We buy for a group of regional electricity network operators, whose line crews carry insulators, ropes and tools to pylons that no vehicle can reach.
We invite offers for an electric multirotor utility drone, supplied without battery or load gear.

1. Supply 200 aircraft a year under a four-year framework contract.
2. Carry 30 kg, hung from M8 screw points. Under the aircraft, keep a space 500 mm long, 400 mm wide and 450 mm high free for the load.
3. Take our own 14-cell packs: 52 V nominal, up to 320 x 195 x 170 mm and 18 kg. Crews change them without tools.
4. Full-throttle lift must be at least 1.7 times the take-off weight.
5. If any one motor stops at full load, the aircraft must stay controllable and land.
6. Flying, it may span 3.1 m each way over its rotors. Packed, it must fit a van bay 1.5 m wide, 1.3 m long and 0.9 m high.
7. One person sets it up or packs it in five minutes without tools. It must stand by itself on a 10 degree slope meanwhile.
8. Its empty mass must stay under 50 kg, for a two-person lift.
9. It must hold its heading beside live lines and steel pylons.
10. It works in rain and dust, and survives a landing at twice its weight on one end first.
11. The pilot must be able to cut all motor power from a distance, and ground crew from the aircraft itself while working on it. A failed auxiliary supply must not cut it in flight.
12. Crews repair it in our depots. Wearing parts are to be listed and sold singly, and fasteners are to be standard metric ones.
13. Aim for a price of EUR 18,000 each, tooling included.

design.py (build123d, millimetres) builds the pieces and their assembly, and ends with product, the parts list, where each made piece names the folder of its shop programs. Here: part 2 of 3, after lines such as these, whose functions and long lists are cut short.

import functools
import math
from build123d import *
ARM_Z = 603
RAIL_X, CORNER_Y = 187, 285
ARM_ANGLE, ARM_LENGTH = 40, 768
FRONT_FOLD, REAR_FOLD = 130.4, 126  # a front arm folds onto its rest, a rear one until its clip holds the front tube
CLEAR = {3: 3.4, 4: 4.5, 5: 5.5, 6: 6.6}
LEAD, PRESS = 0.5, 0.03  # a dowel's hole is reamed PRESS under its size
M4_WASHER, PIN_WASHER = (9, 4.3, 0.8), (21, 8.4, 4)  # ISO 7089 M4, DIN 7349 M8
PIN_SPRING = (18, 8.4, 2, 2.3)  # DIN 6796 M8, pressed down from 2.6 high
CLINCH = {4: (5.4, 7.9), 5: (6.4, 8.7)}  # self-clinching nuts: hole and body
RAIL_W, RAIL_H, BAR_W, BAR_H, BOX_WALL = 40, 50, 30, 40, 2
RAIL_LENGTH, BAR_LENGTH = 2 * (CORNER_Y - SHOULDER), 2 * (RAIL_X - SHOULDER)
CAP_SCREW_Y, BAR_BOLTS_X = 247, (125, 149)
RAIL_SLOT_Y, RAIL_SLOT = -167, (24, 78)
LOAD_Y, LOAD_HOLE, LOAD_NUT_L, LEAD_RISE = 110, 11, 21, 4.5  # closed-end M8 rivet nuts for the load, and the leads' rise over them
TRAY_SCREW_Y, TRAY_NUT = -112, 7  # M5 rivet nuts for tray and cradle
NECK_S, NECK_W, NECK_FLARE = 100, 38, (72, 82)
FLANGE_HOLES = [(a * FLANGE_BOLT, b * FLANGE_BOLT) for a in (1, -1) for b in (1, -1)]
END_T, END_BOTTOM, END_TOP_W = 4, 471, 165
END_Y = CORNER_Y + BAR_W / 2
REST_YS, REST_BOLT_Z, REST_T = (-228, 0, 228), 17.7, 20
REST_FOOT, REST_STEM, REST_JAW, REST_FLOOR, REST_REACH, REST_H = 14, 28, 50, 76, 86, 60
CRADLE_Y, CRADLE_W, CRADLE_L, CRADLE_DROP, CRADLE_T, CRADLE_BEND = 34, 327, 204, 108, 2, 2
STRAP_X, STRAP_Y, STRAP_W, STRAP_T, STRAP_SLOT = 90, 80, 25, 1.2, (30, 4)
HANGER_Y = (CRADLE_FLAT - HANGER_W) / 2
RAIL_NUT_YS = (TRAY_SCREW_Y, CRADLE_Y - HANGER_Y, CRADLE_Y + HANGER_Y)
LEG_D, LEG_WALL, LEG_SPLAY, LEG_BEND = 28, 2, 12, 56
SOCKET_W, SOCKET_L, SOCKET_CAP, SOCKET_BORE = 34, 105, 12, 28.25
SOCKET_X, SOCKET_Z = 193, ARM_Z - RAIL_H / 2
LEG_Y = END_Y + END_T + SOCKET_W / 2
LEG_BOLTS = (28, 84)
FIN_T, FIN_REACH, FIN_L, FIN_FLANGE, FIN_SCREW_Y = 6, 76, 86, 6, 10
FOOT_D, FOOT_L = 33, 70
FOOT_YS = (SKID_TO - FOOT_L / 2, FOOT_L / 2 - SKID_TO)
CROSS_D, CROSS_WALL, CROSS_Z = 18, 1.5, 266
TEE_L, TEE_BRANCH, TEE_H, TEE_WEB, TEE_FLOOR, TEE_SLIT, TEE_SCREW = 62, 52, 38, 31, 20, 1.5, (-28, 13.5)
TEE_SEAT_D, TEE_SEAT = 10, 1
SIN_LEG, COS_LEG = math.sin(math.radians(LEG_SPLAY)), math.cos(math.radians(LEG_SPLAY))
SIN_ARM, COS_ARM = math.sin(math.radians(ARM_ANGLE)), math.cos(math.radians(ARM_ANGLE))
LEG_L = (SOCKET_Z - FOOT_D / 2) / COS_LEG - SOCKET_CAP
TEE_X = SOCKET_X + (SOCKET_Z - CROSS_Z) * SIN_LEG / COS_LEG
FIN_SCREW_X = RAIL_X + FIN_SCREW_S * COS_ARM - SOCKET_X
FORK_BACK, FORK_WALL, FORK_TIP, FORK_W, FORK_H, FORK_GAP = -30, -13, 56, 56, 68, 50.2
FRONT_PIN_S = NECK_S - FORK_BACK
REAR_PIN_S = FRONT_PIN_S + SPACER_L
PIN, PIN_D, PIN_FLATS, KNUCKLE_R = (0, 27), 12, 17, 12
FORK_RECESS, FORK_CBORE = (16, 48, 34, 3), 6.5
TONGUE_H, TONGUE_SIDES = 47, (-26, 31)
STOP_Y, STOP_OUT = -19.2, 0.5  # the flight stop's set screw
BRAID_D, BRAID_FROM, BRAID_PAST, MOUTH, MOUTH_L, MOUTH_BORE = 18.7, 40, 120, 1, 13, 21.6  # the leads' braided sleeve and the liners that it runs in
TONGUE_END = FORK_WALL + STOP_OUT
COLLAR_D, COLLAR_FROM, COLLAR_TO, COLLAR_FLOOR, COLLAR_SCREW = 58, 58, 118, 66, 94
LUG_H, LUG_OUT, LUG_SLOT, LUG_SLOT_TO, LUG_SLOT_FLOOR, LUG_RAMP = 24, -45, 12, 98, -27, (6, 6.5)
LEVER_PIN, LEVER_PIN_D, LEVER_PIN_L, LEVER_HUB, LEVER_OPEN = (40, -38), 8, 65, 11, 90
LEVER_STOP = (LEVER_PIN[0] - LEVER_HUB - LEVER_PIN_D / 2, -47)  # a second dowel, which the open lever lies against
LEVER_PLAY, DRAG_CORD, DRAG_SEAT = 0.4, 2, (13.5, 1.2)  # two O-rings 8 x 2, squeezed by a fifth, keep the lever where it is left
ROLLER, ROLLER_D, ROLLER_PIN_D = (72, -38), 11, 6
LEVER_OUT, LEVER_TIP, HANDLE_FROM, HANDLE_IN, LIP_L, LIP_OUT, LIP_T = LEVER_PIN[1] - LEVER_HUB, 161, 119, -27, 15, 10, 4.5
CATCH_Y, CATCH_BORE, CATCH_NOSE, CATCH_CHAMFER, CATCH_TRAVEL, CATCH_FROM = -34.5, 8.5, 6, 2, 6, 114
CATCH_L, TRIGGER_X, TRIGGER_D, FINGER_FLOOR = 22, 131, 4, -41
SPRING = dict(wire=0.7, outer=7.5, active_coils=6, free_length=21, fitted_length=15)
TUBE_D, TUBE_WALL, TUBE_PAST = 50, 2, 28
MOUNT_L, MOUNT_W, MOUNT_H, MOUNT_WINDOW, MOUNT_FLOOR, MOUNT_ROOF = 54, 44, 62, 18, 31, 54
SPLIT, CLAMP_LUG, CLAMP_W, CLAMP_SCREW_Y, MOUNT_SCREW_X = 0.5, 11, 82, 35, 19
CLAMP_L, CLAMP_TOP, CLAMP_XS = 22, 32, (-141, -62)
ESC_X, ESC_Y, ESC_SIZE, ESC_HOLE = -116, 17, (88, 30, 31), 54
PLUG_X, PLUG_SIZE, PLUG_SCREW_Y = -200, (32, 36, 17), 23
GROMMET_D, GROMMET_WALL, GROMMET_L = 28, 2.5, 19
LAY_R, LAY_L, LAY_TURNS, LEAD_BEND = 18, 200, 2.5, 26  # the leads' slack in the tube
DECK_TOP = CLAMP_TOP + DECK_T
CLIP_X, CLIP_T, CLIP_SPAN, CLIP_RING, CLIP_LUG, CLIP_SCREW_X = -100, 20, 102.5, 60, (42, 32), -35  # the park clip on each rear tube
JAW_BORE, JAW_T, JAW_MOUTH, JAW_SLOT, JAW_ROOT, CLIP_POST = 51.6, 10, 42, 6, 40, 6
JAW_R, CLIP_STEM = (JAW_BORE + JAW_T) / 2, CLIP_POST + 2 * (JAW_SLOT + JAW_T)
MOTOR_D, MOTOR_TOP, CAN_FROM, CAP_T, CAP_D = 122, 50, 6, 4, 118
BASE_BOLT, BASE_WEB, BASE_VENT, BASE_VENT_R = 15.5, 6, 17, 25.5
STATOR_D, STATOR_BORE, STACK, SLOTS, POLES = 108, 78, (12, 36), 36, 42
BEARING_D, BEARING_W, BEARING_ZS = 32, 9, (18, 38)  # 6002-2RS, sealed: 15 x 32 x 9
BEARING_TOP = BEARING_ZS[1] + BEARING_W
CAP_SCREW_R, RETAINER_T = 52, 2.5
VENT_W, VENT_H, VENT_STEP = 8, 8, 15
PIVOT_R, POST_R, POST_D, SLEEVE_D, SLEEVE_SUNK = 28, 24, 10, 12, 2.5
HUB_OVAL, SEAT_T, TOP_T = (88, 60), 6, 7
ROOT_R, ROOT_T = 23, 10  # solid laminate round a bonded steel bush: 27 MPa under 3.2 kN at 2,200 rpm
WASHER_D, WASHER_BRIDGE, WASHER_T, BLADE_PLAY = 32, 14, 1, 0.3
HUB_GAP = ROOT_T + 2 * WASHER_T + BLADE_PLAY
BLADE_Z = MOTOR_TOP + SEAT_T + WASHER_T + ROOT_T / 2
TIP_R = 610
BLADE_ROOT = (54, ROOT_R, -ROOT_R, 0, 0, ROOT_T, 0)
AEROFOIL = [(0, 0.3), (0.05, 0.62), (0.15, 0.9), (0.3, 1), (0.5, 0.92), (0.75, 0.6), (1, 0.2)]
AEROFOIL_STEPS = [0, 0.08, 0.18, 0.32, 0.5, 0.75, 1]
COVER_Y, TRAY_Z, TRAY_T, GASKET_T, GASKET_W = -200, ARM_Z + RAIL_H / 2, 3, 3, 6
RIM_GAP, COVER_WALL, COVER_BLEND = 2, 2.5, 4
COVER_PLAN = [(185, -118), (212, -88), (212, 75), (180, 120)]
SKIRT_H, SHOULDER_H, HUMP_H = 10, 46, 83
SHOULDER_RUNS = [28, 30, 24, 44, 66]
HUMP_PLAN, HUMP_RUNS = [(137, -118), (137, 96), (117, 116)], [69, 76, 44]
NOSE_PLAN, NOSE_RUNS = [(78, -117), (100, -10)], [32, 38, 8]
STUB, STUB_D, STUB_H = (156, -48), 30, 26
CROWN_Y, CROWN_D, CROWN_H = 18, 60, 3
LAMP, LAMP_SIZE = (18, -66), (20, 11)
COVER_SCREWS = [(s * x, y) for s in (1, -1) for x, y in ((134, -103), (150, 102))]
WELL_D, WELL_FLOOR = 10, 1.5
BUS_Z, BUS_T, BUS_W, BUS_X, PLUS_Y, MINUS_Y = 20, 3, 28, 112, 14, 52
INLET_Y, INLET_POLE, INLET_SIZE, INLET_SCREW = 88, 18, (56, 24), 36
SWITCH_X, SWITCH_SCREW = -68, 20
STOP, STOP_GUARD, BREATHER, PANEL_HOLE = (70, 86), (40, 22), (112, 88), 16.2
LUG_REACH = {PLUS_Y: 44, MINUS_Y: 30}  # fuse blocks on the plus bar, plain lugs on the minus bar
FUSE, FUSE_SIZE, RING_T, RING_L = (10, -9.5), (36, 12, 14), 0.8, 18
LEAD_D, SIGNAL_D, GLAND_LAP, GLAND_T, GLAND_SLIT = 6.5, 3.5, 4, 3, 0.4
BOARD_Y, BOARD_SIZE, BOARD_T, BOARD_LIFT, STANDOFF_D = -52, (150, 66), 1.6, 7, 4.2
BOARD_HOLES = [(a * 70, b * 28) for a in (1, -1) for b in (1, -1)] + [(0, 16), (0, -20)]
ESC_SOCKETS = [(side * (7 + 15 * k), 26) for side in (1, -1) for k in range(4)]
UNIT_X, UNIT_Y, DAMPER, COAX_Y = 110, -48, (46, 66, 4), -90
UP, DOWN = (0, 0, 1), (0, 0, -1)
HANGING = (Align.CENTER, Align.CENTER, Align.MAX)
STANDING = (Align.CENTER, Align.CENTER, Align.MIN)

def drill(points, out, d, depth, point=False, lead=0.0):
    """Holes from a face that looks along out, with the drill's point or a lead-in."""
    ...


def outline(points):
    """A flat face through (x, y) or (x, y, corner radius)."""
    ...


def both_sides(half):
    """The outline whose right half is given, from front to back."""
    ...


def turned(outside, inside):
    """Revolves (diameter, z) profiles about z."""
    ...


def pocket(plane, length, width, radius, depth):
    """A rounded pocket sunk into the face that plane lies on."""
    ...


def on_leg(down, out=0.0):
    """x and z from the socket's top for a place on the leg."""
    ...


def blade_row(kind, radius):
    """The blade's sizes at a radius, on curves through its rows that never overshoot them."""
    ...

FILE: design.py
def blade_stations(count):
    """Radii from root to tip, closer at both ends."""
    return [BLADE_ROOT[0] + (TIP_R - BLADE_ROOT[0]) * (k / count - 0.085 * math.sin(2 * math.pi * k / count)) for k in range(count + 1)]


def blade_points(kind, hand, radius):
    """Leading point, back, trailing point and face of the section at a radius. hand 1 turns anticlockwise, -1 clockwise."""
    radius, lead, trail, lead_z, trail_z, thick, camber = blade_row(kind, radius)
    x, square = radius - PIVOT_R, max(0.0, 1 - (radius - BLADE_ROOT[0]) / 60) ** 2
    back, face = [], []
    for share, full in AEROFOIL:
        half = max(thick * (square + (1 - square) * full), 0.9) / 2
        y, z = lead - 0.3 + (trail - lead + 0.6) * share, lead_z + (trail_z - lead_z) * share + 4 * camber * share * (1 - share)
        back.append(Vector(x, hand * y, z + half))
        face.append(Vector(x, hand * y, z - half))
    return Vector(x, hand * lead, lead_z), back, Vector(x, hand * trail, trail_z), face


def blade_section(kind, hand, radius):
    nose, back, tail, face = blade_points(kind, hand, radius)
    return Face(Wire([Edge.make_spline(back, parameters=AEROFOIL_STEPS), Edge.make_three_point_arc(back[-1], tail, face[-1]),
                      Edge.make_spline(face, parameters=AEROFOIL_STEPS), Edge.make_three_point_arc(face[0], nose, back[0])]))


def blade_root():
    """The flat, round-ended tongue that turns on the pivot sleeve."""
    land, half = ROOT_R - 0.3, ROOT_T / 2
    with BuildPart() as root:
        with BuildSketch(Plane.YZ) as section:
            with BuildLine():
                Polyline((land, half), (0, half), (0, -half), (land, -half))
                ThreePointArc((land, -half), (ROOT_R, 0), (land, half))
            make_face()
        revolve(axis=Axis.Z, revolution_arc=180)
        extrude(section.sketch + section.sketch.mirror(Plane.XZ), BLADE_ROOT[0] - PIVOT_R, dir=(1, 0, 0))
        Cylinder(SLEEVE_D / 2 + 0.1, ROOT_T, mode=Mode.SUBTRACT)
    return root.part


def blade(kind, hand):
    """One blade, balanced to its maker's master, so that it can be replaced alone."""
    root = blade_root()
    with BuildPart() as part:
        add(Solid.make_loft([blade_section(kind, hand, r).outer_wire() for r in blade_stations(72)]))
        add(root)
    return part.part


def make_blunt_blade_ccw():
    return blade("blunt", 1)


def make_blunt_blade_cw():
    return blade("blunt", -1)


def make_swept_blade_ccw():
    return blade("swept", 1)


def make_swept_blade_cw():
    return blade("swept", -1)


# ---------------------------------------------------------------- cover and tray

def drawn_in(half, runs):
    """A symmetric plan with each edge moved inward by its run: the front, then along the right side to the back."""
    corners = [(-half[0][0], half[0][1]), *half, (-half[-1][0], half[-1][1])]
    lines = []
    for (x0, y0), (x1, y1), run in zip(corners, corners[1:], runs):
        length = math.hypot(x1 - x0, y1 - y0)
        nx, ny = (y1 - y0) / length, (x0 - x1) / length
        lines.append((nx, ny, nx * x0 + ny * y0 - run))
    return both_sides([((c * e - b * f) / (a * e - b * d), (a * f - c * d) / (a * e - b * d)) for (a, b, c), (d, e, f) in zip(lines, lines[1:])])


def facets(half, runs, top, wall, foot):
    """A frustum that leans in by runs between the skirt and top; with wall, the room inside it."""
    rise = top - SKIRT_H
    levels = [foot, top - wall]
    plans = [drawn_in(half, [0.5 + run * (z - SKIRT_H) / rise + wall * math.hypot(1, run / rise) for run in runs]) for z in levels]
    with BuildPart(mode=Mode.PRIVATE) as body:
        loft([Plane.XY.offset(z) * outline(plan) for z, plan in zip(levels, plans)], ruled=True)
    return body.part


@functools.cache
def cover_body(wall):
    """The cover as one solid, or with wall the room under it."""
    foot, sides = -RIM_GAP if wall else 0, len(COVER_PLAN) + 1
    shoulder = facets(COVER_PLAN, SHOULDER_RUNS, SHOULDER_H, wall, foot)
    hump = facets(HUMP_PLAN, [SHOULDER_RUNS[0] * (HUMP_H - SKIRT_H) / (SHOULDER_H - SKIRT_H), *HUMP_RUNS], HUMP_H, wall, foot)
    nose = facets(NOSE_PLAN, NOSE_RUNS, HUMP_H, wall, foot)
    with BuildPart(mode=Mode.PRIVATE) as body:
        add([shoulder, hump, nose])
        fillet([e for e in body.edges() if e.center().Z > SKIRT_H + 1], COVER_BLEND - wall)
        loft([Plane.XY.offset(z) * outline(drawn_in(COVER_PLAN, [wall + z / 20] * sides)) for z in (foot, HUMP_H + 10)], ruled=True, mode=Mode.INTERSECT)
        with Locations(*[(s * STUB[0], STUB[1], SHOULDER_H - 4) for s in (1, -1)]):
            Cone(STUB_D / 2 - wall, STUB_D / 2 - 1.5 - wall, STUB_H + 4 - wall, align=STANDING)
        with Locations((0, CROWN_Y, HUMP_H - 4)):
            Cone(CROWN_D / 2 + 2 - wall, CROWN_D / 2 - wall, CROWN_H + 4 - wall, align=STANDING)
        if not wall:
            fillet([e for e in body.edges().filter_by(GeomType.CIRCLE) if e.is_closed and e.center().Z in (SHOULDER_H + STUB_H, HUMP_H + CROWN_H)], 2)
    return body.part


def cover_wells():
    """The wells that the cover's screws stand in, with their holes."""
    with BuildPart(mode=Mode.PRIVATE) as wells:
        with Locations(*[(x, y, WELL_FLOOR) for x, y in COVER_SCREWS]):
            Cone(WELL_D / 2, WELL_D / 2 + 0.7, 40, align=STANDING)
            Cylinder(CLEAR[4] / 2, WELL_FLOOR + RIM_GAP, align=HANGING)
    return wells.part


def cover_lamps():
    """The two shallow lamp windows on the hump."""
    with BuildPart(mode=Mode.PRIVATE) as lamps:
        with BuildSketch(Plane.XY.offset(HUMP_H)):
            with Locations(*[(s * LAMP[0], LAMP[1]) for s in (1, -1)]):
                SlotOverall(*LAMP_SIZE)
        extrude(amount=-1)
    return lamps.part


def make_cover():
    skin, room, wells, lamps = cover_body(0), cover_body(COVER_WALL), cover_wells(), cover_lamps()
    with BuildPart() as cover:
        with Locations(*[(x, y, -RIM_GAP) for x, y in COVER_SCREWS]):
            Cone(WELL_D / 2 + 2, WELL_D / 2 + 2.7, 40, align=STANDING)
        add(room, mode=Mode.INTERSECT)
        add(skin - room)
        add(wells, mode=Mode.SUBTRACT)
        add(lamps, mode=Mode.SUBTRACT)
    return cover.part


def make_cover_gasket():
    with BuildPart() as gasket:
        with BuildSketch():
            add(outline(both_sides(COVER_PLAN)))
            add(outline(drawn_in(COVER_PLAN, [GASKET_W] * 5)), mode=Mode.SUBTRACT)
        extrude(amount=GASKET_T)
    return gasket.part


def tray_nuts():
    """Thread size and places of the self-clinching nuts under the tray."""
    return {4: COVER_SCREWS + [(s * INLET_SCREW, INLET_Y) for s in (1, -1)] + [(SWITCH_X - 30, (PLUS_Y + INLET_Y) / 2 + s * SWITCH_SCREW) for s in (1, -1)],
            5: [(s * x, y) for s in (1, -1) for x, y in (STUB, (BUS_X, PLUS_Y), (BUS_X, MINUS_Y))]}


def arm_leads(sy):
    """The front (-1) or rear (1) arm's leads: diameter, colour, place across and up in the bundle, and x from the rail's middle and y on the tray."""
    power = [(LEAD_D, colour, v, z, v, bar + sy * (8 + math.copysign(4, z))) for colour, v, bar in (("red", 3.4, PLUS_Y), ("black", -3.4, MINUS_Y)) for z in (3.4, -3.4)]
    return power + [(SIGNAL_D, "grey", s * 7.1, 0, s * (8.4 if sy < 0 else 2.8), (PLUS_Y + MINUS_Y) / 2) for s in (1, -1)]


def make_gland_plate():
    """Shuts the tray's slot round the leads of one side. The signal leads' plugs go through its slit, which is then sealed."""
    with BuildPart() as gland:
        with BuildSketch():
            with Locations((0, RAIL_SLOT_Y - COVER_Y)):
                RectangleRounded(RAIL_SLOT[0] + 2 * GLAND_LAP, RAIL_SLOT[1] + 2 * GLAND_LAP, 6 + GLAND_LAP)
            for d, *_, x, y in arm_leads(1) + arm_leads(-1):
                with Locations((x, y)):
                    Circle(d / 2, mode=Mode.SUBTRACT)
            *_, x, y = arm_leads(-1)[-1]
            with Locations((0, y)):
                Rectangle(2 * abs(x), GLAND_SLIT, mode=Mode.SUBTRACT)
        extrude(amount=GLAND_T)
    return gland.part


def make_tray():
    with BuildPart() as tray:
        with BuildSketch():
            add(outline(both_sides([(*p, 4) for p in COVER_PLAN])))
            with Locations(*[(s * RAIL_X, RAIL_SLOT_Y - COVER_Y) for s in (1, -1)]):
                RectangleRounded(*RAIL_SLOT, 6, mode=Mode.SUBTRACT)
            with Locations((0, INLET_Y)):
                RectangleRounded(INLET_SIZE[0] + 1, INLET_SIZE[1] + 1, 4, mode=Mode.SUBTRACT)
            with Locations(*[(s * RAIL_X, y - COVER_Y) for s in (1, -1) for y in (-CAP_SCREW_Y, TRAY_SCREW_Y)]):
                Circle(CLEAR[5] / 2, mode=Mode.SUBTRACT)
            with Locations(STOP, BREATHER):
                Circle(PANEL_HOLE / 2, mode=Mode.SUBTRACT)
        extrude(amount=TRAY_T)
        for size, places in tray_nuts().items():
            drill([(*p, TRAY_T) for p in places], UP, CLINCH[size][0], TRAY_T)
        drill([(x, BOARD_Y + y, TRAY_T) for x, y in BOARD_HOLES], UP, STANDOFF_D, TRAY_T)
    return tray.part


def bus_bar(tab, holes):
    """A copper bar along x with a hole at each end, 84 mm2 across."""
    with BuildPart() as bar:
        with BuildSketch():
            RectangleRounded(2 * BUS_X + 18, BUS_W, 4)
            if tab:
                with Locations((INLET_POLE, (INLET_Y - MINUS_Y + 12) / 2)):
                    RectangleRounded(BUS_W, INLET_Y - MINUS_Y + 12, 4)
            with Locations((BUS_X, 0), (-BUS_X, 0)):
                Circle(CLEAR[5] / 2, mode=Mode.SUBTRACT)
            with Locations(*holes):
                Circle(CLEAR[6] / 2, mode=Mode.SUBTRACT)
        extrude(amount=BUS_T)
    return bar.part


def make_plus_bar():
    return bus_bar(False, [(SWITCH_X, 0)])


def make_minus_bar():
    return bus_bar(True, [(INLET_POLE, INLET_Y - MINUS_Y)])


def make_switch_link():
    span = -SWITCH_X - INLET_POLE
    with BuildPart() as link:
        with BuildSketch():
            RectangleRounded(span + 20, BUS_W, 4)
            with GridLocations(span, 0, 2, 1):
                Circle(CLEAR[6] / 2, mode=Mode.SUBTRACT)
        extrude(amount=BUS_T)
    return link.part


def make_hub_board():
    with BuildPart() as board:
        with BuildSketch():
            Rectangle(*BOARD_SIZE)
            with Locations(*BOARD_HOLES):
                Circle(1.6, mode=Mode.SUBTRACT)
        extrude(amount=BOARD_T)
    return board.part


# ---------------------------------------------------------------- bought units

def make_stator():
    """Frameless, 36 slots, with its coils."""
    height, middle = STACK[1] - STACK[0], sum(STACK) / 2
    with BuildPart() as stator:
        with Locations((0, 0, middle)):
            Cylinder(STATOR_D / 2, height)
            Cylinder(STATOR_BORE / 2, height, mode=Mode.SUBTRACT)
            with PolarLocations(STATOR_D / 2, SLOTS, start_angle=180 / SLOTS):
                Box(4, 1.5, height, mode=Mode.SUBTRACT)
            with PolarLocations(47.2, SLOTS):
                Box(9, 6.8, height + 9)
    return stator.part


def make_rotor_ring():
    """The steel can with its 42 magnets. The slots under its rim fan air through the windings, and drain a lower motor."""
    flange = MOTOR_TOP - CAP_T
    grooves = [p for z in (16, 36) for p in ((MOTOR_D, z), (MOTOR_D - 1.2, z + 0.6), (MOTOR_D, z + 1.2))]
    with BuildPart() as ring:
        turned([(MOTOR_D - 2, CAN_FROM), (MOTOR_D, CAN_FROM + 1), *grooves, (MOTOR_D, MOTOR_TOP - 1), (MOTOR_D - 2, MOTOR_TOP)],
               [(115, CAN_FROM), (115, flange - 4), (94, flange - 4), (94, flange), (CAP_D, flange), (CAP_D, MOTOR_TOP)])
        with Locations((0, 0, sum(STACK) / 2)), PolarLocations(56.3, POLES):
            Box(3, 6.8, STACK[1] - STACK[0])
        with Locations((0, 0, flange)), PolarLocations(CAP_SCREW_R, 4):
            Cylinder(2, 4, align=HANGING, mode=Mode.SUBTRACT)
        with Locations(*[Rot(0, 0, angle) * Pos(CAP_SCREW_R, 0, flange) for angle in range(0, 360, VENT_STEP) if angle % 90]):
            Box(20, VENT_W, VENT_H, align=HANGING, mode=Mode.SUBTRACT)
    return ring.part


def ring(outside, bore, height):
    with BuildPart() as part:
        Cylinder(outside / 2, height, align=STANDING)
        Cylinder(bore / 2, height, align=STANDING, mode=Mode.SUBTRACT)
    return part.part


def make_speed_controller():
    length, width, height = ESC_SIZE
    with BuildPart() as esc:
        Box(length, width, height, align=STANDING)
        chamfer(esc.faces().sort_by(Axis.Z)[-1].edges().filter_by(Axis.Y), 6)
        with Locations((0, 0, height)), GridLocations(0, 7, 1, 3):
            Box(length, 4, 6, align=HANGING, mode=Mode.SUBTRACT)
        with Locations((0, 0, 14)), GridLocations(0, width, 1, 2):  # seats of the rating labels
            Box(46, 1, 18, mode=Mode.SUBTRACT)
        with BuildSketch():
            SlotCenterToCenter(2 * ESC_HOLE, 12)
            with GridLocations(2 * ESC_HOLE, 0, 2, 1):
                Circle(CLEAR[4] / 2, mode=Mode.SUBTRACT)
        extrude(amount=3)
    return esc.part


def make_arm_connector():
    with BuildPart() as plug:
        Box(*PLUG_SIZE, align=STANDING)
        fillet(plug.edges().filter_by(Axis.Z).group_by(Axis.X)[0], 14)
        fillet(plug.faces().sort_by(Axis.Z)[-1].edges(), 6)
        with BuildSketch():
            SlotCenterToCenter(2 * PLUG_SCREW_Y, 9, rotation=90)
            with GridLocations(0, 2 * PLUG_SCREW_Y, 1, 2):
                Circle(CLEAR[3] / 2, mode=Mode.SUBTRACT)
        extrude(amount=2)
    return plug.part


def make_tube_plug():
    """Its three thin ribs are squeezed into the tube."""
    stem, rib = TUBE_D - 2 * TUBE_WALL - 4, TUBE_D - 2 * TUBE_WALL + 0.5
    ribs = [p for z in (-11, -7.5, -4) for p in ((stem, z), (rib, z + 0.5), (rib, z + 1), (stem, z + 1))]
    with BuildPart() as plug:
        turned([(stem, -12), *ribs, (stem, 0), (TUBE_D, 0), (TUBE_D, 1), (TUBE_D - 2, 1.5)], [])
        drill([(0, 0, -12)], DOWN, stem - 3, 12)
    return plug.part


def make_load_nut():
    with BuildPart() as nut:
        turned([(LOAD_HOLE - 4, -LOAD_NUT_L), (LOAD_HOLE, 2 - LOAD_NUT_L), (LOAD_HOLE, 0), (15, 0), (15, 1.5)], [])
        drill([(0, 0, 1.5)], UP, 8, LOAD_NUT_L - 1)
    return nut.part


def make_tray_nut():
    with BuildPart() as nut:
        turned([(TRAY_NUT, -12), (TRAY_NUT, -LEAD), (TRAY_NUT + 2 * LEAD, 0)], [(5, -12), (5, 0)])
    return nut.part


def make_battery_inlet():
    """Its two sockets look down through the tray and latch the plug of the pack's lead; its posts carry the bars."""
    with BuildPart() as inlet:
        with BuildSketch(Plane.XY.offset(-24)):
            RectangleRounded(*INLET_SIZE, 4)
        extrude(amount=34)
        with BuildSketch():
            RectangleRounded(2 * INLET_SCREW + 10, INLET_SIZE[1] + 6, 4)
        extrude(amount=3)
        with GridLocations(2 * INLET_POLE, 0, 2, 1):
            Cylinder(8, BUS_Z, align=STANDING)
        drill([(s * INLET_POLE, 0, BUS_Z) for s in (1, -1)], UP, 6, 12)
        drill([(INLET_POLE, 0, -24)], DOWN, 14, 20)
        pocket(Plane((-INLET_POLE, 0, -24), z_dir=DOWN), 14, 14, 3, 20)  # square, against reversed poles
        for s in (1, -1):
            pocket(Plane((0, s * INLET_SIZE[1] / 2, -16), x_dir=(1, 0, 0), z_dir=(0, s, 0)), 14, 6, 1, 2.5)  # for the plug's two latches
        drill([(s * INLET_SCREW, 0, 3) for s in (1, -1)], UP, CLEAR[4], 3)
    return inlet.part


def make_main_switch():
    span = INLET_Y - PLUS_Y
    with BuildPart() as switch:
        Box(44, span + 22, 14, align=STANDING)
        with Locations((-28, 0, 0)):
            Box(14, 2 * SWITCH_SCREW + 12, 3, align=STANDING)
        with GridLocations(0, span, 1, 2):
            Cylinder(8, BUS_Z, align=STANDING)
        drill([(0, s * span / 2, BUS_Z) for s in (1, -1)], UP, 6, 12)
        drill([(-30, s * SWITCH_SCREW, 3) for s in (1, -1)], UP, CLEAR[4], 3)
    return switch.part


def make_insulator():
    with BuildPart() as post:
        with BuildSketch():
            RegularPolygon(6.5, 6, major_radius=False)
        extrude(amount=BUS_Z)
        Cylinder(2.5, 6, align=HANGING)
        drill([(0, 0, BUS_Z)], UP, 5, 10)
    return post.part


def lead_block(reach):
    """Takes four ferruled leads, each under its own screw, so that one arm comes off alone."""
    ways = (-12, -4, 4, 12)
    with BuildPart() as lug:
        Box(20, BUS_W, 2, align=STANDING)
        with Locations((9.2, 0, 4)):  # the body hangs over the bar's end, which keeps it from turning
            Box(reach - 9.2, 34, 12, align=(Align.MIN, Align.CENTER, Align.CENTER))
        drill([(reach, y, 4) for y in ways], (1, 0, 0), 6.6, 3)
        drill([(reach - 7, y, 10) for y in ways], UP, 5, 1.5)
        drill([(0, 0, 2)], UP, CLEAR[5], 2)
    return lug.part


def make_ring_terminal():
    with BuildPart() as terminal:
        with BuildSketch():
            Circle(6)
            Rectangle(RING_L, 4, align=(Align.MIN, Align.CENTER))
            Circle(3.2, mode=Mode.SUBTRACT)
        extrude(amount=RING_T)
        with Locations((RING_L, 0, 0)):
            Box(9, 4, 4, align=(Align.MAX, Align.CENTER, Align.MIN))
    return terminal.part


def make_button_nut():
    with BuildPart() as nut:
        with BuildSketch():
            RegularPolygon(9.5, 6, major_radius=False)
            Circle(8, mode=Mode.SUBTRACT)
        extrude(amount=4)
    return nut.part


def make_stop_button():
    """It goes through the tray from below; z points to its mushroom, which stands in a guard."""
    across, high = STOP_GUARD
    with BuildPart() as button:
        turned([(13, -24), (13, -12), (16, -12), (16, 0), (across, 0), (across, high), (across - 4, high), (across - 4, 2), (22, 2), (22, 6), (12, 6), (12, 11), (30, 11), (30, 15), (20, 20)], [])
    return button.part


def make_breather():
    """Its membrane, sheltered under the tray, gives the barometer the outside pressure and keeps water out."""
    with BuildPart() as breather:
        turned([(16, -10), (16, 0), (20, 0), (20, 6), (17, 8)], [])
        drill([(0, 0, -10)], DOWN, 10, 15)
        drill([(10, 0, 3.5)], (1, 0, 0), 2.5, 20)
    return breather.part


def make_battery_strap():
    with BuildPart() as strap:
        with BuildSketch(Plane.YZ):
            with Locations((0, CRADLE_T / 2)):
                RectangleRounded(2 * STRAP_Y + STRAP_T, CRADLE_T + 2 * STRAP_T, STRAP_T)
                Rectangle(2 * STRAP_Y - STRAP_T, CRADLE_T, mode=Mode.SUBTRACT)
        extrude(amount=STRAP_W / 2, both=True)
        with BuildSketch(Plane.XY.offset(CRADLE_T + STRAP_T)):
            RectangleRounded(STRAP_W + 7, 40, 4)
        extrude(amount=10)
    return strap.part


def make_pin_spring():
    outside, bore, thick, high = PIN_SPRING
    with BuildPart() as washer:
        turned([(outside, 0), (outside, thick)], [(bore, high - thick), (bore, high)])
    return washer.part


def make_lever_ring():
    with BuildPart() as o_ring:
        Torus((LEVER_PIN_D + DRAG_CORD) / 2, DRAG_CORD / 2)
    return o_ring.part


def make_antenna():
    with BuildPart() as antenna:
        turned([(5, -6), (5, 0), (22, 0), (22, 10), (19, 14), (19, 62), (14, 66)], [])
    return antenna.part


def case(length, width, height):
    with BuildPart() as unit:
        with BuildSketch():
            RectangleRounded(length, width, 4)
        extrude(amount=height)
        chamfer(unit.faces().sort_by(Axis.Z)[-1].edges(), 1.5)
    return unit.part


def make_damping_pad():
    with BuildPart() as pad:
        with BuildSketch():
            RectangleRounded(*DAMPER[:2], 4)
        extrude(amount=DAMPER[2])
    return pad.part


def make_data_radio():
    with BuildPart() as radio:
        Cylinder(22, 12, align=HANGING)
    return radio.part


# ---------------------------------------------------------------- standard parts

HEADS = {"ISO4762": {4: (7, 4, 3), 5: (8.5, 5, 4), 6: (10, 6, 5)}, "ISO7380": {3: (5.7, 1.65, 2), 4: (7.6, 2.2, 2.5), 5: (9.5, 2.75, 3), 6: (10.5, 3.3, 4)},
         "ISO10642": {4: (8.96, 2.48, 2.5)}, "ISO4026": {8: (8, 0, 4), 10: (10, 0, 5)}}
NUTS = {4: (7, 3.2, 5), 5: (8, 4.7, 6.2), 6: (10, 5.2, 7), 8: (13, 6.8, 9.2)}


def screw(standard, d, length):
    across, high, key = HEADS[standard][d]
    head = {"ISO4762": [(d, 0), (across, 0), (across, 0.9 * high), (0.9 * across, high)], "ISO7380": [(d, 0), (across, 0), (across, 0.15 * high), (0.9 * across, 0.4 * high), (0.45 * across, high)],
            "ISO10642": [(d, -high), (across, 0)], "ISO4026": [(d, 0)]}[standard]
    with BuildPart() as part:
        turned([(d - 0.8, -length), (d, 0.4 - length), *head], [])
        with BuildSketch(Plane.XY.offset(head[-1][1])):
            RegularPolygon(key / 2, 6, major_radius=False)
        extrude(amount=-(0.55 * high or 4), mode=Mode.SUBTRACT)
    return part.part


def lock_nut(d):
    flats, body, high = NUTS[d]
    with BuildPart() as nut:
        with BuildSketch():
            RegularPolygon(flats / 2, 6, major_radius=False)
        extrude(amount=body)
        with Locations((0, 0, body)):
            Cone(0.47 * flats, 0.4 * flats, high - body, align=STANDING)
        drill([(0, 0, 0)], DOWN, d, high)
    return nut.part


def dowel(d, length):
    with BuildPart() as pin:
        turned([(0.8 * d, 0), (d, d / 10), (d, length - d / 10), (0.8 * d, length)], [])
    return pin.part


def clinch_nut(d):
    shank, body = CLINCH[d]
    with BuildPart() as nut:
        turned([(shank, -0.9), (shank, 0), (body, 0), (body, 2)], [(d, -0.9), (d, 2)])
    return nut.part


# ---------------------------------------------------------------- where each copy stands, and when it goes in

# Against the rotors' shaking, screws in tapped holes, rivet nuts and clinch nuts are set with medium thread locker where they clamp metal.
# The cover's four screws go in dry, and are held by a nylon patch on their threads.
CORNERS = {"front left": (-1, -1), "front right": (1, -1), "rear left": (-1, 1), "rear right": (1, 1)}
ROTOR_ANGLES = {"front left": (-50, -53), "front right": (46, 49), "rear left": (53, 52), "rear right": (-44, -48)}  # upper, lower
SWEPT_BELOW = ("front right", "rear left", "rear right")  # the other five propellers have blunt tips
PARK_BLADE, PARK_LEAN = 84, (12, -12)  # folded, the front blades lean inboard and the rear ones outboard
FLIP = Rot(180, 0, 0)
TRAY = Pos(0, COVER_Y, TRAY_Z + TRAY_T)
PLACES, BODIES, ORDER, JOINS, JOINTS, STOPS, SPRINGS, DRIVES, CABLES, LIMBS, FOLLOWERS = {}, {"frame": []}, [], [], [], [], [], [], [], [], []


def spot(frame, point):
    return [round(v, 3) for v in (frame * Pos(*point)).position]


def way(frame, direction):
    return [round(v, 5) for v in ((frame * Pos(*direction)).position - frame.position).normalized()]


def facing(frame, point, out):
    return frame * Location(Plane(point, z_dir=out))


def name_copy(piece, place, body):
    PLACES.setdefault(piece, []).append(place)
    name = f"{piece}-{len(PLACES[piece])}"
    BODIES.setdefault(body, []).append(name)
    return name


def put(piece, places, body="frame", comes=UP, steps=ORDER, join=None, travel=120):
    """One step of assembly: copies that come in along comes, in their own coordinates. Gives the last one's name."""
    places = places if isinstance(places, list) else [places]
    names = [name_copy(piece, place, body) for place in places]
    steps.append({"put": names, "from": way(places[0], comes), "travel": travel})
    if join:
        JOINS.extend([name, *join] for name in names)
    return names[-1]

def put_group(name, group, comes, steps=ORDER, travel=150):
    steps += [{"group": name, "steps": group}, {"put": ["@" + name], "from": comes, "travel": travel}]


def corner_place(sx, sy):
    return Pos(sx * RAIL_X, sy * CORNER_Y, ARM_Z) * Rot(0, 180 * (sx < 0), 0) * Rot(180 * (sy < 0), 0, 0)


def arm_frame(sx, sy, s):
    """Upright, x outward along the arm, at s from the corner."""
    return Pos(sx * RAIL_X, sy * CORNER_Y, ARM_Z) * Rot(0, 0, math.degrees(math.atan2(sy * SIN_ARM, sx * COS_ARM))) * Pos(s, 0, 0)


def build_frame():
    world, front, blocks = Location(), [], {}
    for sy, steps in ((1, ORDER), (-1, front)):
        blocks[1, sy] = put("Corner block", corner_place(1, sy), steps=steps)
        bar = put("Cross bar", Pos(0, sy * CORNER_Y, ARM_Z), comes=(-1, 0, 0), steps=steps, join=(blocks[1, sy], "glue"))
        blocks[-1, sy] = put("Corner block", corner_place(-1, sy), comes=(1, 0, 0), steps=steps, join=(bar, "glue"))
    for sx in (1, -1):
        rail = put("Side rail", Pos(sx * RAIL_X, 0, ARM_Z), comes=(0, -1, 0))
        JOINS.extend([rail, blocks[sx, sy], "glue"] for sy in (1, -1))  # epoxy fills the spigots' play
        group, middle = [], Pos(sx * RAIL_X, 0, ARM_Z) * Rot(90, 0, 0)
        bulkhead = put("Rail bulkhead", middle, steps=group, join=(rail, "glue"))
        put("Lead grommet", middle * Pos(0, 0, -GROMMET_L / 2), steps=group, join=(bulkhead, "glue"))
        put_group(f"{bulkhead} lined", group, [0, -1, 0], travel=RAIL_LENGTH / 2 + 20)
        put("Tray nut", [Pos(sx * RAIL_X, y, TRAY_Z) for y in RAIL_NUT_YS], join=(rail, "crimp"))
        put("Load nut", [facing(world, (sx * RAIL_X, s * LOAD_Y, SOCKET_Z), DOWN) for s in (1, -1)], join=(rail, "crimp"))
    put_group("front end", front, [0, -1, 0])
    put("Button screw M5x10", [Pos(sx * RAIL_X, CAP_SCREW_Y, TRAY_Z) for sx in (1, -1)])
    put("Button screw M5x10", [facing(world, (sx * RAIL_X, sy * CAP_SCREW_Y, SOCKET_Z), DOWN) for sx, sy in CORNERS.values()])
    for sx in (1, -1):
        for y in REST_YS:
            place = Pos(sx * (RAIL_X + RAIL_W / 2), y, ARM_Z) * Rot(0, 0, 180 * (sx < 0)) * Rot(90, 0, 0)
            rest = put("Arm rest", place, comes=(1, 0, 0))
            put("Button screw M5x50", [facing(place, (-RAIL_W, s * REST_BOLT_Z, 0), (-1, 0, 0)) for s in (1, -1)])
            put("Rest pad", place * Location(Plane((REST_FLOOR, 0, 0), x_dir=(0, 1, 0), z_dir=(1, 0, 0))), join=(rest, "glue"))
    for sy in (1, -1):
        put("End frame", Pos(0, sy * END_Y, ARM_Z) * Rot(0, 0, 180 * (sy > 0)) * Rot(90, 0, 0))
        xs = [s * x for x in BAR_BOLTS_X for s in (1, -1)]
        put("Button screw M6x45", [facing(world, (x, sy * (END_Y + END_T), ARM_Z), (0, sy, 0)) for x in xs])
        put("Lock nut M6", [facing(world, (x, sy * (END_Y - BAR_W), ARM_Z), (0, -sy, 0)) for x in xs])


def build_cradle():
    floor = Pos(0, CRADLE_Y, TRAY_Z - CRADLE_DROP)
    cradle = put("Battery cradle", floor)
    put("Button screw M5x12", [floor * Pos(a * RAIL_X, b * HANGER_Y, CRADLE_DROP + CRADLE_T) for a in (1, -1) for b in (1, -1)])
    for s in (1, -1):
        strap = name_copy("Battery strap", floor * Pos(s * STRAP_X, 0, 0), "frame")
        ORDER.append({"put": [strap], "in_place": "threaded"})
        JOINS.append([strap, cradle, "tie"])


def build_landing_gear():
    world, sides, tees = Location(), {1: [], -1: []}, {}
    skid_x = SOCKET_X + (LEG_L + SOCKET_CAP) * SIN_LEG
    for sx, steps in sides.items():
        turn = Rot(0, 0, 180 * (sx < 0))
        skid = Pos(sx * skid_x, 0, FOOT_D / 2) * Rot(0, -sx * LEG_SPLAY, 0)
        hoop = put("Leg hoop", skid, steps=steps)
        for y in FOOT_YS:
            foot = name_copy("Foot sleeve", skid * Pos(0, y, 0) * Rot(90, 0, 0), "frame")
            steps.append({"put": [foot], "along": hoop})
            JOINS.append([foot, hoop, "glue"])
        for sy in (1, -1):
            upright = Pos(0, sy * LEG_Y, 0) * turn
            tees[sx, sy] = put("Tee clamp", upright * Pos(TEE_X, 0, CROSS_Z) * Rot(90, 0, 0), comes=(*on_leg(-1), 0), steps=steps, join=(hoop, "clamp"))
            put("Leg socket", upright * Pos(SOCKET_X, 0, SOCKET_Z) * Rot(90, 0, 0), comes=(*on_leg(-1), 0), steps=steps)
    gear = sides[1]
    for sy in (1, -1):
        tube = put("Cross tube", facing(world, (0, sy * LEG_Y, CROSS_Z), (-1, 0, 0)), steps=gear)
        JOINS.extend([tees[sx, sy], tube, "clamp"] for sx in sides)
    put_group("left hoop", sides[-1], [-1, 0, 0], gear)
    put_group("landing gear", gear, [0, 0, -1])
    put("Cap screw M6x16", [facing(world, (sx * (SOCKET_X + FIN_SCREW_X), sy * (LEG_Y + FIN_SCREW_Y), SOCKET_Z - FIN_FLANGE), DOWN) for sx, sy in CORNERS.values()])
    for sy in (1, -1):
        outer, inner = sy * (LEG_Y + SOCKET_W / 2), sy * (LEG_Y - SOCKET_W / 2)
        bolts = [(sx * (SOCKET_X + x), SOCKET_Z + z) for sx in sides for x, z in map(on_leg, LEG_BOLTS)]
        put("Button screw M6x50", [facing(world, (x, outer, z), (0, sy, 0)) for x, z in bolts])
        put("Lock nut M6", [facing(world, (x, sy * END_Y, z), (0, -sy, 0)) for x, z in bolts])
        screws = [(sx * (TEE_X + TEE_SCREW[0]), CROSS_Z + s * TEE_SCREW[1]) for sx in sides for s in (1, -1)]
        for piece, y, out in (("Cap screw M4x40", outer, sy), ("Lock nut M4", inner, -sy)):
            seats = [facing(world, (x, y - out * TEE_SEAT, z), (0, out, 0)) for x, z in screws]
            put("Washer M4", seats)
            put(piece, [seat * Pos(0, 0, M4_WASHER[2]) for seat in seats])


def build_hinge(corner):
    """Fork, tongue, tube and latch. Gives the fold joint."""
    sx, sy = CORNERS[corner]
    end, side, arm, lever_body, catch_body = corner.split()[0], -sx * sy, f"{corner} arm", f"{corner} lever", f"{corner} catch"
    level = arm_frame(sx, sy, FRONT_PIN_S if sy < 0 else REAR_PIN_S)
    hinge, outward = level * Rot(180 * (side < 0), 0, 0), (1, 0, 0)
    up = lambda point, z: level * Pos(point[0], side * point[1], z)
    if sy > 0:
        put("Root spacer", arm_frame(sx, sy, NECK_S) * Rot(0, 90, 0))
    fork = put("Hinge fork", hinge, comes=outward)
    put("Cap screw M6x20" if sy < 0 else "Cap screw M6x110", [facing(hinge, (FORK_WALL - FORK_CBORE, v, z), outward) for v, z in FLANGE_HOLES])
    put("Mouth liner", facing(hinge, (FORK_WALL, 0, 0), outward), join=(fork, "glue"))

    group = []
    tongue = put("Hinge tongue", hinge, arm, steps=group)
    put("Mouth liner", facing(hinge, (TONGUE_END, 0, 0), (-1, 0, 0)), arm, steps=group, join=(tongue, "glue"))
    for turn in (Location(), FLIP):
        put("Hinge bush", up(PIN, 0) * turn * Pos(0, 0, TONGUE_H / 2), arm, steps=group, join=(tongue, "press"))
    roller = put("Latch roller", hinge * Pos(*ROLLER, 0), arm, (0, -1, 0), group)
    put("Dowel 6x24", up(ROLLER, -LUG_H / 2), arm, steps=group, join=(tongue, "press"))
    # With the arm folded, the flight stop is turned out until the lever shuts with a firm push: that takes up all play and wear.
    stop = put("Set screw M8x12", facing(hinge, (FORK_WALL, STOP_Y, 0), (-1, 0, 0)), arm, steps=group)
    put_group(f"{corner} tongue", group, way(hinge, outward))
    put("Fold pin", up(PIN, FORK_H / 2))
    under = up(PIN, -FORK_H / 2) * FLIP
    put("Pin washer", under)
    put("Pin spring", under * Pos(0, 0, PIN_WASHER[2]))
    put("Lock nut M8", under * Pos(0, 0, PIN_WASHER[2] + PIN_SPRING[3]))

    group, tip = [], arm_frame(sx, sy, ARM_LENGTH)
    tube = put(f"{end.title()} arm tube", tip, arm, steps=group, join=(tongue, "glue"))
    put("Tube liner", level * Pos(COLLAR_SCREW, 0, 0) * Rot(0, 90, 0), arm, DOWN, group, (tube, "glue"))
    put("Tube liner", tip * Rot(0, -90, 0), arm, DOWN, group, (tube, "glue"))
    put("Tube plug", tip * Pos(TUBE_PAST, 0, 0) * Rot(0, 90, 0), arm, steps=group, join=(tube, "press"))
    put_group(f"{corner} tube", group, way(hinge, outward))
    for turn in (Location(), FLIP):
        put("Button screw M5x12", level * turn * Pos(COLLAR_SCREW, 0, COLLAR_D / 2 - 1), arm)

    group = []
    lever = put("Latch lever", hinge, lever_body, steps=group)
    for turn in (Location(), FLIP):
        put("Lever ring", up(LEVER_PIN, 0) * turn * Pos(0, 0, (FORK_GAP - LEVER_PLAY - DRAG_SEAT[1]) / 2), lever_body, steps=group)
    put_group(f"{corner} handle", group, way(hinge, (0, -1, 0)))
    lever_stop = put(f"Dowel 8x{LEVER_PIN_L}", [hinge * Pos(*p, -LEVER_PIN_L / 2) for p in (LEVER_PIN, LEVER_STOP)], join=(fork, "press"))
    bore = lambda x: hinge * Pos(x, CATCH_Y, 0) * Rot(0, 90, 0)
    catch = put("Safety catch", bore(CATCH_FROM), catch_body)
    trigger = put("Dowel 4x16", facing(hinge, (TRIGGER_X, LEVER_OUT + 16.1, 0), (0, -1, 0)), catch_body, join=(catch, "press"))
    seat = CATCH_FROM + CATCH_L
    spring = put("Catch spring", bore(seat), lever_body)
    put("Set screw M10x10", bore(LEVER_TIP), lever_body)
    SPRINGS.append({"copy": spring, "from": [catch_body, spot(hinge, (seat, CATCH_Y, 0))], "to": [lever_body, spot(hinge, (seat + SPRING["fitted_length"], CATCH_Y, 0))]})

    # The latch holds the arm in flight, the park clip holds it folded. In between, the spring under the fold pin's nut keeps about 10 N m of friction.
    fold = {"name": f"{corner} fold", "type": "hinge", "on": "frame", "moves": arm, "at": spot(hinge, (*PIN, 0)), "axis": way(hinge, UP), "range": [0, FRONT_FOLD if sy < 0 else REAR_FOLD],
            "after": {catch_body: CATCH_TRAVEL, lever_body: LEVER_OPEN}, "holds_by": [lever, roller]}
    JOINTS.extend([
        fold,
        {"name": lever_body, "type": "hinge", "on": "frame", "moves": lever_body, "at": spot(hinge, (*LEVER_PIN, 0)), "axis": way(hinge, DOWN), "range": [0, LEVER_OPEN], "after": {catch_body: CATCH_TRAVEL}, "holds_by": [catch, tongue]},
        {"name": catch_body, "type": "slide", "on": lever_body, "moves": catch_body, "at": spot(hinge, (TRIGGER_X, CATCH_Y, 0)), "axis": way(hinge, outward), "range": [0, CATCH_TRAVEL]}])
    STOPS.extend([{"joint": fold["name"], "at": 0, "between": [stop, fork]}, {"joint": lever_body, "at": 0, "between": [lever, tongue]}, {"joint": lever_body, "at": LEVER_OPEN, "between": [lever, lever_stop]},
                  *({"joint": catch_body, "at": at, "between": [trigger, lever]} for at in (0, CATCH_TRAVEL))])
    return fold, tube


def build_clip(corner, fold, tube):
    """On a rear arm. It snaps over the folded front tube, and so shuts that arm in against its rest."""
    sx, sy = CORNERS[corner]
    arm, front = f"{corner} arm", corner.replace("rear", "front")
    place = arm_frame(sx, sy, ARM_LENGTH + CLIP_X) * Location(Plane((0, 0, 0), x_dir=(0, -sx, 0), z_dir=(-sx, 0, 0)))
    clip = put("Park clip", place, arm, (0, 0, -sx), join=(tube, "clamp"), travel=TUBE_PAST - CLIP_X + CLIP_T)
    for piece, s in (("Cap screw M4x40", 1), ("Lock nut M4", -1)):
        seat = facing(place, (CLIP_SCREW_X, s * CLIP_LUG[1] / 2, 0), (0, s, 0))
        put("Washer M4", seat, arm)
        put(piece, seat * Pos(0, 0, M4_WASHER[2]), arm)
    front_fold = next(joint for joint in JOINTS if joint["name"] == f"{front} fold")
    front_tube = next(name for name in BODIES[f"{front} arm"] if name.startswith("Front arm tube"))
    fold["after"].update({**front_fold["after"], front_fold["name"]: FRONT_FOLD})
    STOPS.append({"joint": fold["name"], "at": REAR_FOLD, "between": [clip, front_tube]})
    for s, jaw in ((1, f"{corner} upper jaw"), (-1, f"{corner} lower jaw")):
        low, high = sorted((s * (CLIP_POST + JAW_SLOT) / 2, s * TUBE_D))
        LIMBS.append({"name": jaw, "of": clip, "box": [[JAW_ROOT, low, -CLIP_T], [CLIP_SPAN + JAW_R, high, CLIP_T]],
                      "at": spot(place, (JAW_ROOT, s * (CLIP_STEM - JAW_T) / 2, 0)), "axis": way(place, (0, 0, s)), "range": [0, 3.3]})
        FOLLOWERS.append({"joint": jaw, "between": [jaw, front_tube], "toward": -1})


def build_pod(corner, fold, tube):
    """Motor mount, controllers and their connector."""
    sx, sy = CORNERS[corner]
    arm, side, tip = f"{corner} arm", -sx * sy, arm_frame(sx, sy, ARM_LENGTH)
    for piece, x, screws in (("Mount half", 0, (MOUNT_SCREW_X, -MOUNT_SCREW_X)), *(("Tube clamp", x, (0,)) for x in CLAMP_XS)):
        halves = [tip * Pos(x, 0, 0) * Rot(0, 0, 180 * (side < 0)) * turn for turn in (Location(), FLIP)]
        names = [put(piece, half, arm, join=(tube, "clamp")) for half in halves]
        for half in halves:
            put("Cap screw M5x20", [half * Pos(along, CLAMP_SCREW_Y, CLAMP_LUG) for along in screws], arm)
            if piece == "Mount half":
                put("Button screw M5x16", half * Pos(0, 0, MOUNT_FLOOR), arm)
        if sy < 0 and x == CLAMP_XS[-1]:
            STOPS.append({"joint": fold["name"], "at": FRONT_FOLD, "between": [names[0], f"Rest pad-{len(REST_YS) * (1 + (sx < 0))}"]})
    deck = tip * Pos(0, 0, DECK_TOP)
    plate = put("Controller deck", tip * Pos(0, 0, CLAMP_TOP), arm)
    put("Countersunk screw M4x10", [deck * Pos(CLAMP_XS[0], s * ESC_Y, 0) for s in (1, -1)], arm)
    put("Lead grommet", deck * Pos(PLUG_X, 0, -GROMMET_L), arm, join=(plate, "glue"))
    put("Speed controller", [deck * Pos(ESC_X, s * ESC_Y, 0) for s in (1, -1)], arm)
    put("Button screw M4x12", [deck * Pos(ESC_X + ESC_HOLE, s * ESC_Y, 3) for s in (1, -1)], arm)
    put("Button screw M4x8", [deck * Pos(ESC_X - ESC_HOLE, s * ESC_Y, 3) for s in (1, -1)], arm)
    put("Front connector" if sy < 0 else "Rear connector", deck * Pos(PLUG_X, 0, 0), arm)
    put("Button screw M3x6", [deck * Pos(PLUG_X, s * PLUG_SCREW_Y, 2) for s in (1, -1)], arm)


def build_rotor(corner, level, fold):
    """One motor with its propeller; level is "upper" or "lower"."""
    sx, sy = CORNERS[corner]
    lower, arm, rotor = level == "lower", f"{corner} arm", f"{corner} {level} rotor"
    hand, tip = sx * sy * (-1 if lower else 1), arm_frame(sx, sy, ARM_LENGTH)
    lift = Rot(180 * lower, 0, 0) * Pos(0, 0, MOUNT_H)
    plan = Pos(tip.position) * Rot(0, 0, ROTOR_ANGLES[corner][lower])
    pad, spun = tip * lift, plan * lift

    group = []
    base = put("Motor base", pad, arm, steps=group)
    put("Motor shaft", pad, arm, DOWN, group, (base, "press"))
    stator = put("Stator", pad, arm, steps=group, join=(base, "glue"))
    put_group(f"{corner} {level} stator", group, way(pad, UP))
    put("Cap screw M6x16", [pad * Pos(a * BASE_BOLT, b * BASE_BOLT, BASE_WEB) for a in (1, -1) for b in (1, -1)], arm)

    group = []
    magnets = put("Rotor ring", spun, rotor, steps=group)
    cap = put("Rotor cap", spun, rotor, steps=group)
    put("Button screw M4x8", [spun * Rot(0, 0, 90 * k) * Pos(CAP_SCREW_R, 0, MOTOR_TOP) for k in range(4)], rotor, steps=group)
    # The outer rings are pressed into the bare seat with a high-temperature retaining compound, which holds them when the warm cap grows
    for z in BEARING_ZS:
        put("Bearing outer ring", spun * Pos(0, 0, z), rotor, steps=group, join=(cap, "press"))
        group[-1]["put"].append(name_copy("Bearing inner ring", pad * Pos(0, 0, z), arm))
        if z == BEARING_ZS[0]:
            put("Inner spacer", pad * Pos(0, 0, z + BEARING_W), arm, steps=group)
            put("Outer spacer", spun * Pos(0, 0, z + BEARING_W), rotor, steps=group)
    put_group(f"{corner} {level} bell", group, way(pad, UP))
    put("Bearing retainer", pad * Pos(0, 0, BEARING_TOP), arm)
    put("Button screw M6x12", pad * Pos(0, 0, BEARING_TOP + RETAINER_T), arm)
    JOINTS.append({"name": rotor, "type": "hinge", "on": arm, "moves": rotor, "at": spot(pad, (0, 0, sum(STACK) / 2)), "axis": [0, 0, hand]})
    # An arm's two propellers lift 250 N at 1,500 rpm and 450 N at 2,000 rpm; four arms then give about twice the 93 kg of aircraft, 18 kg battery and load.
    DRIVES.append({"joint": rotor, "by": [stator, magnets], "rated": 12, "peak": 20, "speed": 13200, "brake": False})  # 48 rpm/V, 2,200 rpm under load: 0.2 N m/A, 60 A steady, 100 A peak

    floor = spun * Pos(0, 0, MOTOR_TOP + SEAT_T)
    seat = put("Blade seat", spun * Pos(0, 0, MOTOR_TOP), rotor)
    # For transport the hub is turned across the arm and both blades close up along it.
    inward = math.degrees(math.atan2(-sy * SIN_ARM, -sx * COS_ARM)) + sx * sy * PARK_LEAN[sy > 0]
    across = (inward - ROTOR_ANGLES[corner][lower]) % 180 - 90
    fold["after"][rotor] = round(hand * across, 1)
    pivots = [floor * Pos(s * PIVOT_R, 0, 0) for s in (1, -1)]
    put("Pivot sleeve", [pivot * Pos(0, 0, -SLEEVE_SUNK) for pivot in pivots], rotor)
    put("Friction washer", floor, rotor)
    blades = {}
    for k in (0, 1):
        body = f"{corner} {level} blade {k + 1}"
        place = plan * Rot(0, 0, 180 * k) * Pos(PIVOT_R, 0, (MOUNT_H + BLADE_Z) * (-1 if lower else 1))
        copy = put(f"{'Swept' if lower and corner in SWEPT_BELOW else 'Blunt'} blade {'ccw' if hand > 0 else 'cw'}", place, body, DOWN if lower else UP)
        blades[body] = copy, spot(place, (0, 0, 0))
        fold["after"][body] = math.copysign(PARK_BLADE, math.sin(math.radians(inward - ROTOR_ANGLES[corner][lower] - across - 180 * k)))
    washer = put("Friction washer", floor * Pos(0, 0, WASHER_T + ROOT_T), rotor)
    for body, (copy, at) in blades.items():
        JOINTS.append({"name": body, "type": "hinge", "on": rotor, "moves": body, "at": at, "axis": [0, 0, 1], "range": [-90, 90], "holds_by": [washer, copy]})
        STOPS.extend({"joint": body, "at": end, "between": [copy, seat]} for end in (-90, 90))
    put("Pivot pad", [pivot * Pos(0, 0, 2 * WASHER_T + ROOT_T) for pivot in pivots], rotor)
    put("Blade plate", floor * Pos(0, 0, HUB_GAP), rotor)
    put("Button screw M6x35", [floor * Pos(s * PIVOT_R, 0, HUB_GAP + TOP_T) for s in (1, -1)], rotor)
    put("Button screw M5x35", [floor * Pos(0, s * POST_R, HUB_GAP + TOP_T) for s in (1, -1)], rotor)


def build_avionics():
    group, on = [], lambda x, y, z=0.0: TRAY * Pos(x, y, z)
    tray = put("Tray", on(0, 0, -TRAY_T), steps=group)
    put("Standoff", [on(x, BOARD_Y + y, -TRAY_T) for x, y in BOARD_HOLES], comes=DOWN, steps=group, join=(tray, "press"))
    for size, places in tray_nuts().items():
        put(f"Clinch nut M{size}", [on(*p, -TRAY_T) * FLIP for p in places], steps=group, join=(tray, "press"))
    put("Stop button", on(*STOP, -TRAY_T) * FLIP, steps=group)
    put("Breather", on(*BREATHER, -TRAY_T) * FLIP, steps=group)
    put("Button nut", [on(*STOP), on(*BREATHER)], steps=group)
    put_group("tray", group, [0, 0, 1])
    put("Button screw M5x12", [on(s * RAIL_X, -CAP_SCREW_Y - COVER_Y) for s in (1, -1)])
    put("Button screw M5x16", [on(s * RAIL_X, TRAY_SCREW_Y - COVER_Y) for s in (1, -1)])
    put("Gland plate", on(RAIL_X, 0), join=(tray, "glue"))
    put("Gland plate", on(-RAIL_X, 0, GLAND_T) * Rot(0, 180, 0), comes=DOWN, join=(tray, "glue"))
    put("Battery inlet", on(0, INLET_Y))
    put("Main switch", on(SWITCH_X, (PLUS_Y + INLET_Y) / 2))
    put("Button screw M4x10", [on(x, y, 3) for x, y in tray_nuts()[4][len(COVER_SCREWS):]])
    ends = [(s, y) for s in (1, -1) for y in (PLUS_Y, MINUS_Y)]
    for s, y in ends:
        put("Insulator", on(s * BUS_X, y))
    put("Plus bar", on(0, PLUS_Y, BUS_Z))
    put("Minus bar", on(0, MINUS_Y, BUS_Z))
    put("Switch link", on((SWITCH_X - INLET_POLE) / 2, INLET_Y, BUS_Z))
    put("Ring terminal", [on(x, INLET_Y, BUS_Z + BUS_T) * Rot(0, 0, turn) for x, turn in ((-INLET_POLE, 180), (INLET_POLE, -90))])
    put("Button screw M6x12", [on(s * INLET_POLE, INLET_Y, BUS_Z + BUS_T + RING_T) for s in (1, -1)] + [on(SWITCH_X, y, BUS_Z + BUS_T) for y in (INLET_Y, PLUS_Y)])
    put("Fuse holder", on(*FUSE), join=(tray, "glue"))
    for piece, y in (("Fuse block", PLUS_Y), ("Cable lug", MINUS_Y)):
        put(piece, [on(s * BUS_X, y, BUS_Z + BUS_T) * Rot(0, 0, 180 * (s < 0)) for s in (1, -1)])
    put("Button screw M5x12", [on(s * BUS_X, y, BUS_Z + BUS_T + 2) for s, y in ends])
    put("Hub board", on(0, BOARD_Y, BOARD_LIFT))
    put("Button screw M3x6", [on(x, BOARD_Y + y, BOARD_LIFT + BOARD_T) for x, y in BOARD_HOLES])
    for s, unit in ((-1, "Flight controller"), (1, "Satellite receiver")):
        pad = put("Damping pad", on(s * UNIT_X, UNIT_Y), join=(tray, "glue"))
        put(unit, on(s * UNIT_X, UNIT_Y, DAMPER[2]), join=(pad, "glue"))
        put("Antenna", on(s * STUB[0], STUB[1]))
    put("Cover gasket", on(0, 0), join=(tray, "glue"))
    group = []
    cover = put("Cover", on(0, 0, RIM_GAP), steps=group)
    put("Data radio", on(0, CROWN_Y, RIM_GAP + HUMP_H + CROWN_H - COVER_WALL), comes=DOWN, steps=group, join=(cover, "glue"))
    put_group("cover", group, [0, 0, 1])
    put("Sealing washer", [on(x, y, RIM_GAP + WELL_FLOOR) for x, y in COVER_SCREWS])
    put("Cap screw M4x10", [on(x, y, RIM_GAP + WELL_FLOOR + M4_WASHER[2]) for x, y in COVER_SCREWS])


def cable(d, colour, *points, skin="rubber"):
    """points: (body, frame, point, direction)."""
    CABLES.append({"d": d, "finish": f"{colour} {skin}", "through": [[body, spot(frame, point), way(frame, direction)] for body, frame, point, direction in points]})


def slack_lay(v, z):
    """A lead's points and directions where it winds loosely through the tube. Drawn straight, it gives the 60 mm and more that the fold takes."""
    def at(t):
        radius, angle = math.hypot(v, z), math.atan2(z, v) + 2 * math.pi * LAY_TURNS * t
        radius += (LAY_R - radius) * math.sin(math.pi * t)
        return Vector(PLUG_X - LEAD_BEND - LAY_L * (1 - t), radius * math.cos(angle), radius * math.sin(angle))

    quarters = round(4 * LAY_TURNS)
    return [(tuple(at(k / quarters)), tuple(at(k / quarters + 0.01) - at(k / quarters - 0.01)) if 0 < k < quarters else (1, 0, 0)) for k in range(quarters + 1)]


def wire_arm(corner):
    """Two pairs of 8 AWG leads and two signal leads through rail, corner, hinge and tube; six phase leads."""
    # Their ferruled ends are drawn in from the connector to the tray. Through corner and hinge the six run in one braided sleeve
    sx, sy = CORNERS[corner]
    arm, side, world, ahead = f"{corner} arm", -sx * sy, Location(), (1, 0, 0)
    root, tip, pin_s = arm_frame(sx, sy, 0), arm_frame(sx, sy, ARM_LENGTH), FRONT_PIN_S if sy < 0 else REAR_PIN_S
    lug_z, board_top = BUS_Z + BUS_T + 4, BOARD_LIFT + BOARD_T
    for d, colour, v, z, gland_x, y in arm_leads(sy):
        x, down = sx * (RAIL_X + v), sx * (RAIL_X + gland_x)
        if z:
            start = [("frame", TRAY, (sx * (BUS_X + LUG_REACH[PLUS_Y if v > 0 else MINUS_Y] - 3), y, lug_z), (sx, 0, 0)), ("frame", TRAY, (x - sx * LEAD_BEND, y, lug_z), (sx, 0, 0))]
        else:
            at_x, at_y = ESC_SOCKETS[4 * (sx < 0) + 2 * (sy < 0) + (v > 0)]
            start = [("frame", TRAY, (at_x, BOARD_Y + at_y, board_top), UP), ("frame", TRAY, (at_x + sx * 24, BOARD_Y + at_y + 8, 38), (sx, 0.2, 0)), ("frame", TRAY, (down - sx * 34, y, 38), (sx, 0, 0))]
        rises = [(COVER_Y + y + sy * (28 - z), 0)] if sy < 0 else [(COVER_Y + y + 28 - z - LEAD_RISE, LEAD_RISE), (-GROMMET_L, 0), (GROMMET_L, 0), (LOAD_Y, LEAD_RISE)]
        lay = slack_lay(side * v, z)
        _, last_y, last_z = lay[-1][0]
        cable(d, colour, *start,
              ("frame", TRAY, (down, y, 0 if z else GLAND_T), DOWN),
              *(("frame", world, (x, along, ARM_Z + z + rise), (0, sy, 0)) for along, rise in rises),
              ("frame", world, (x, sy * (CORNER_Y - 16), ARM_Z + z), (0, sy, 0)),
              ("frame", root, (16, side * v, z), ahead),
              ("frame", root, (pin_s + FORK_BACK + 8, side * v, z), ahead),
              (arm, root, (pin_s + 8, side * v, z), ahead),
              *((arm, tip, point, direction) for point, direction in lay),
              (arm, tip, (PLUG_X - last_z, last_y, LEAD_BEND), UP),
              (arm, tip, (PLUG_X - last_z, last_y, DECK_TOP), UP))
    # The limp polyester braid goes on across the hinge, tied round the leads at its end. Bonded in the fork's liner, it slides in the tongue's:
    # folded, the power leads bend at 24 mm or more, and as the arm opens the bundle pushes its slack back into the tube.
    cable(BRAID_D, "black", *((body, root, (s, 0, 0), ahead) for body, s in (("frame", BRAID_FROM), ("frame", pin_s + FORK_BACK + 8), (arm, pin_s + 8), (arm, pin_s + BRAID_PAST))), skin="fabric")
    for s in (1, -1):
        for d, colour, y, z in ((LEAD_D, "red", 13, 11), (LEAD_D, "black", 6, 11), (SIGNAL_D, "grey", 9.5, 5)):
            cable(d, colour, (arm, tip, (PLUG_X + PLUG_SIZE[0] / 2, s * y, DECK_TOP + z), ahead), (arm, tip, (ESC_X - ESC_SIZE[0] / 2, s * y, DECK_TOP + z), ahead))
    outlet, coil = ESC_X + ESC_SIZE[0] / 2, MOUNT_H + STACK[0] - 4.5
    for k in range(3):
        y, turn = 11 + 7.5 * k, math.radians(10 + 10 * k)
        cable(5, "black", (arm, tip, (outlet, side * y, DECK_TOP + 12), ahead), (arm, tip, (-47 * math.cos(turn), side * 47 * math.sin(turn), coil), UP))
        turn = math.radians(30 + 10 * k)
        cable(5, "black", (arm, tip, (outlet, -side * y, DECK_TOP + 14), ahead), (arm, tip, (-42, -side * (29 + 6 * k), 12), DOWN), (arm, tip, (-42, -side * (29 + 6 * k), -16), DOWN),
              (arm, tip, (-47 * math.cos(turn), -side * 47 * math.sin(turn), -coil), DOWN))
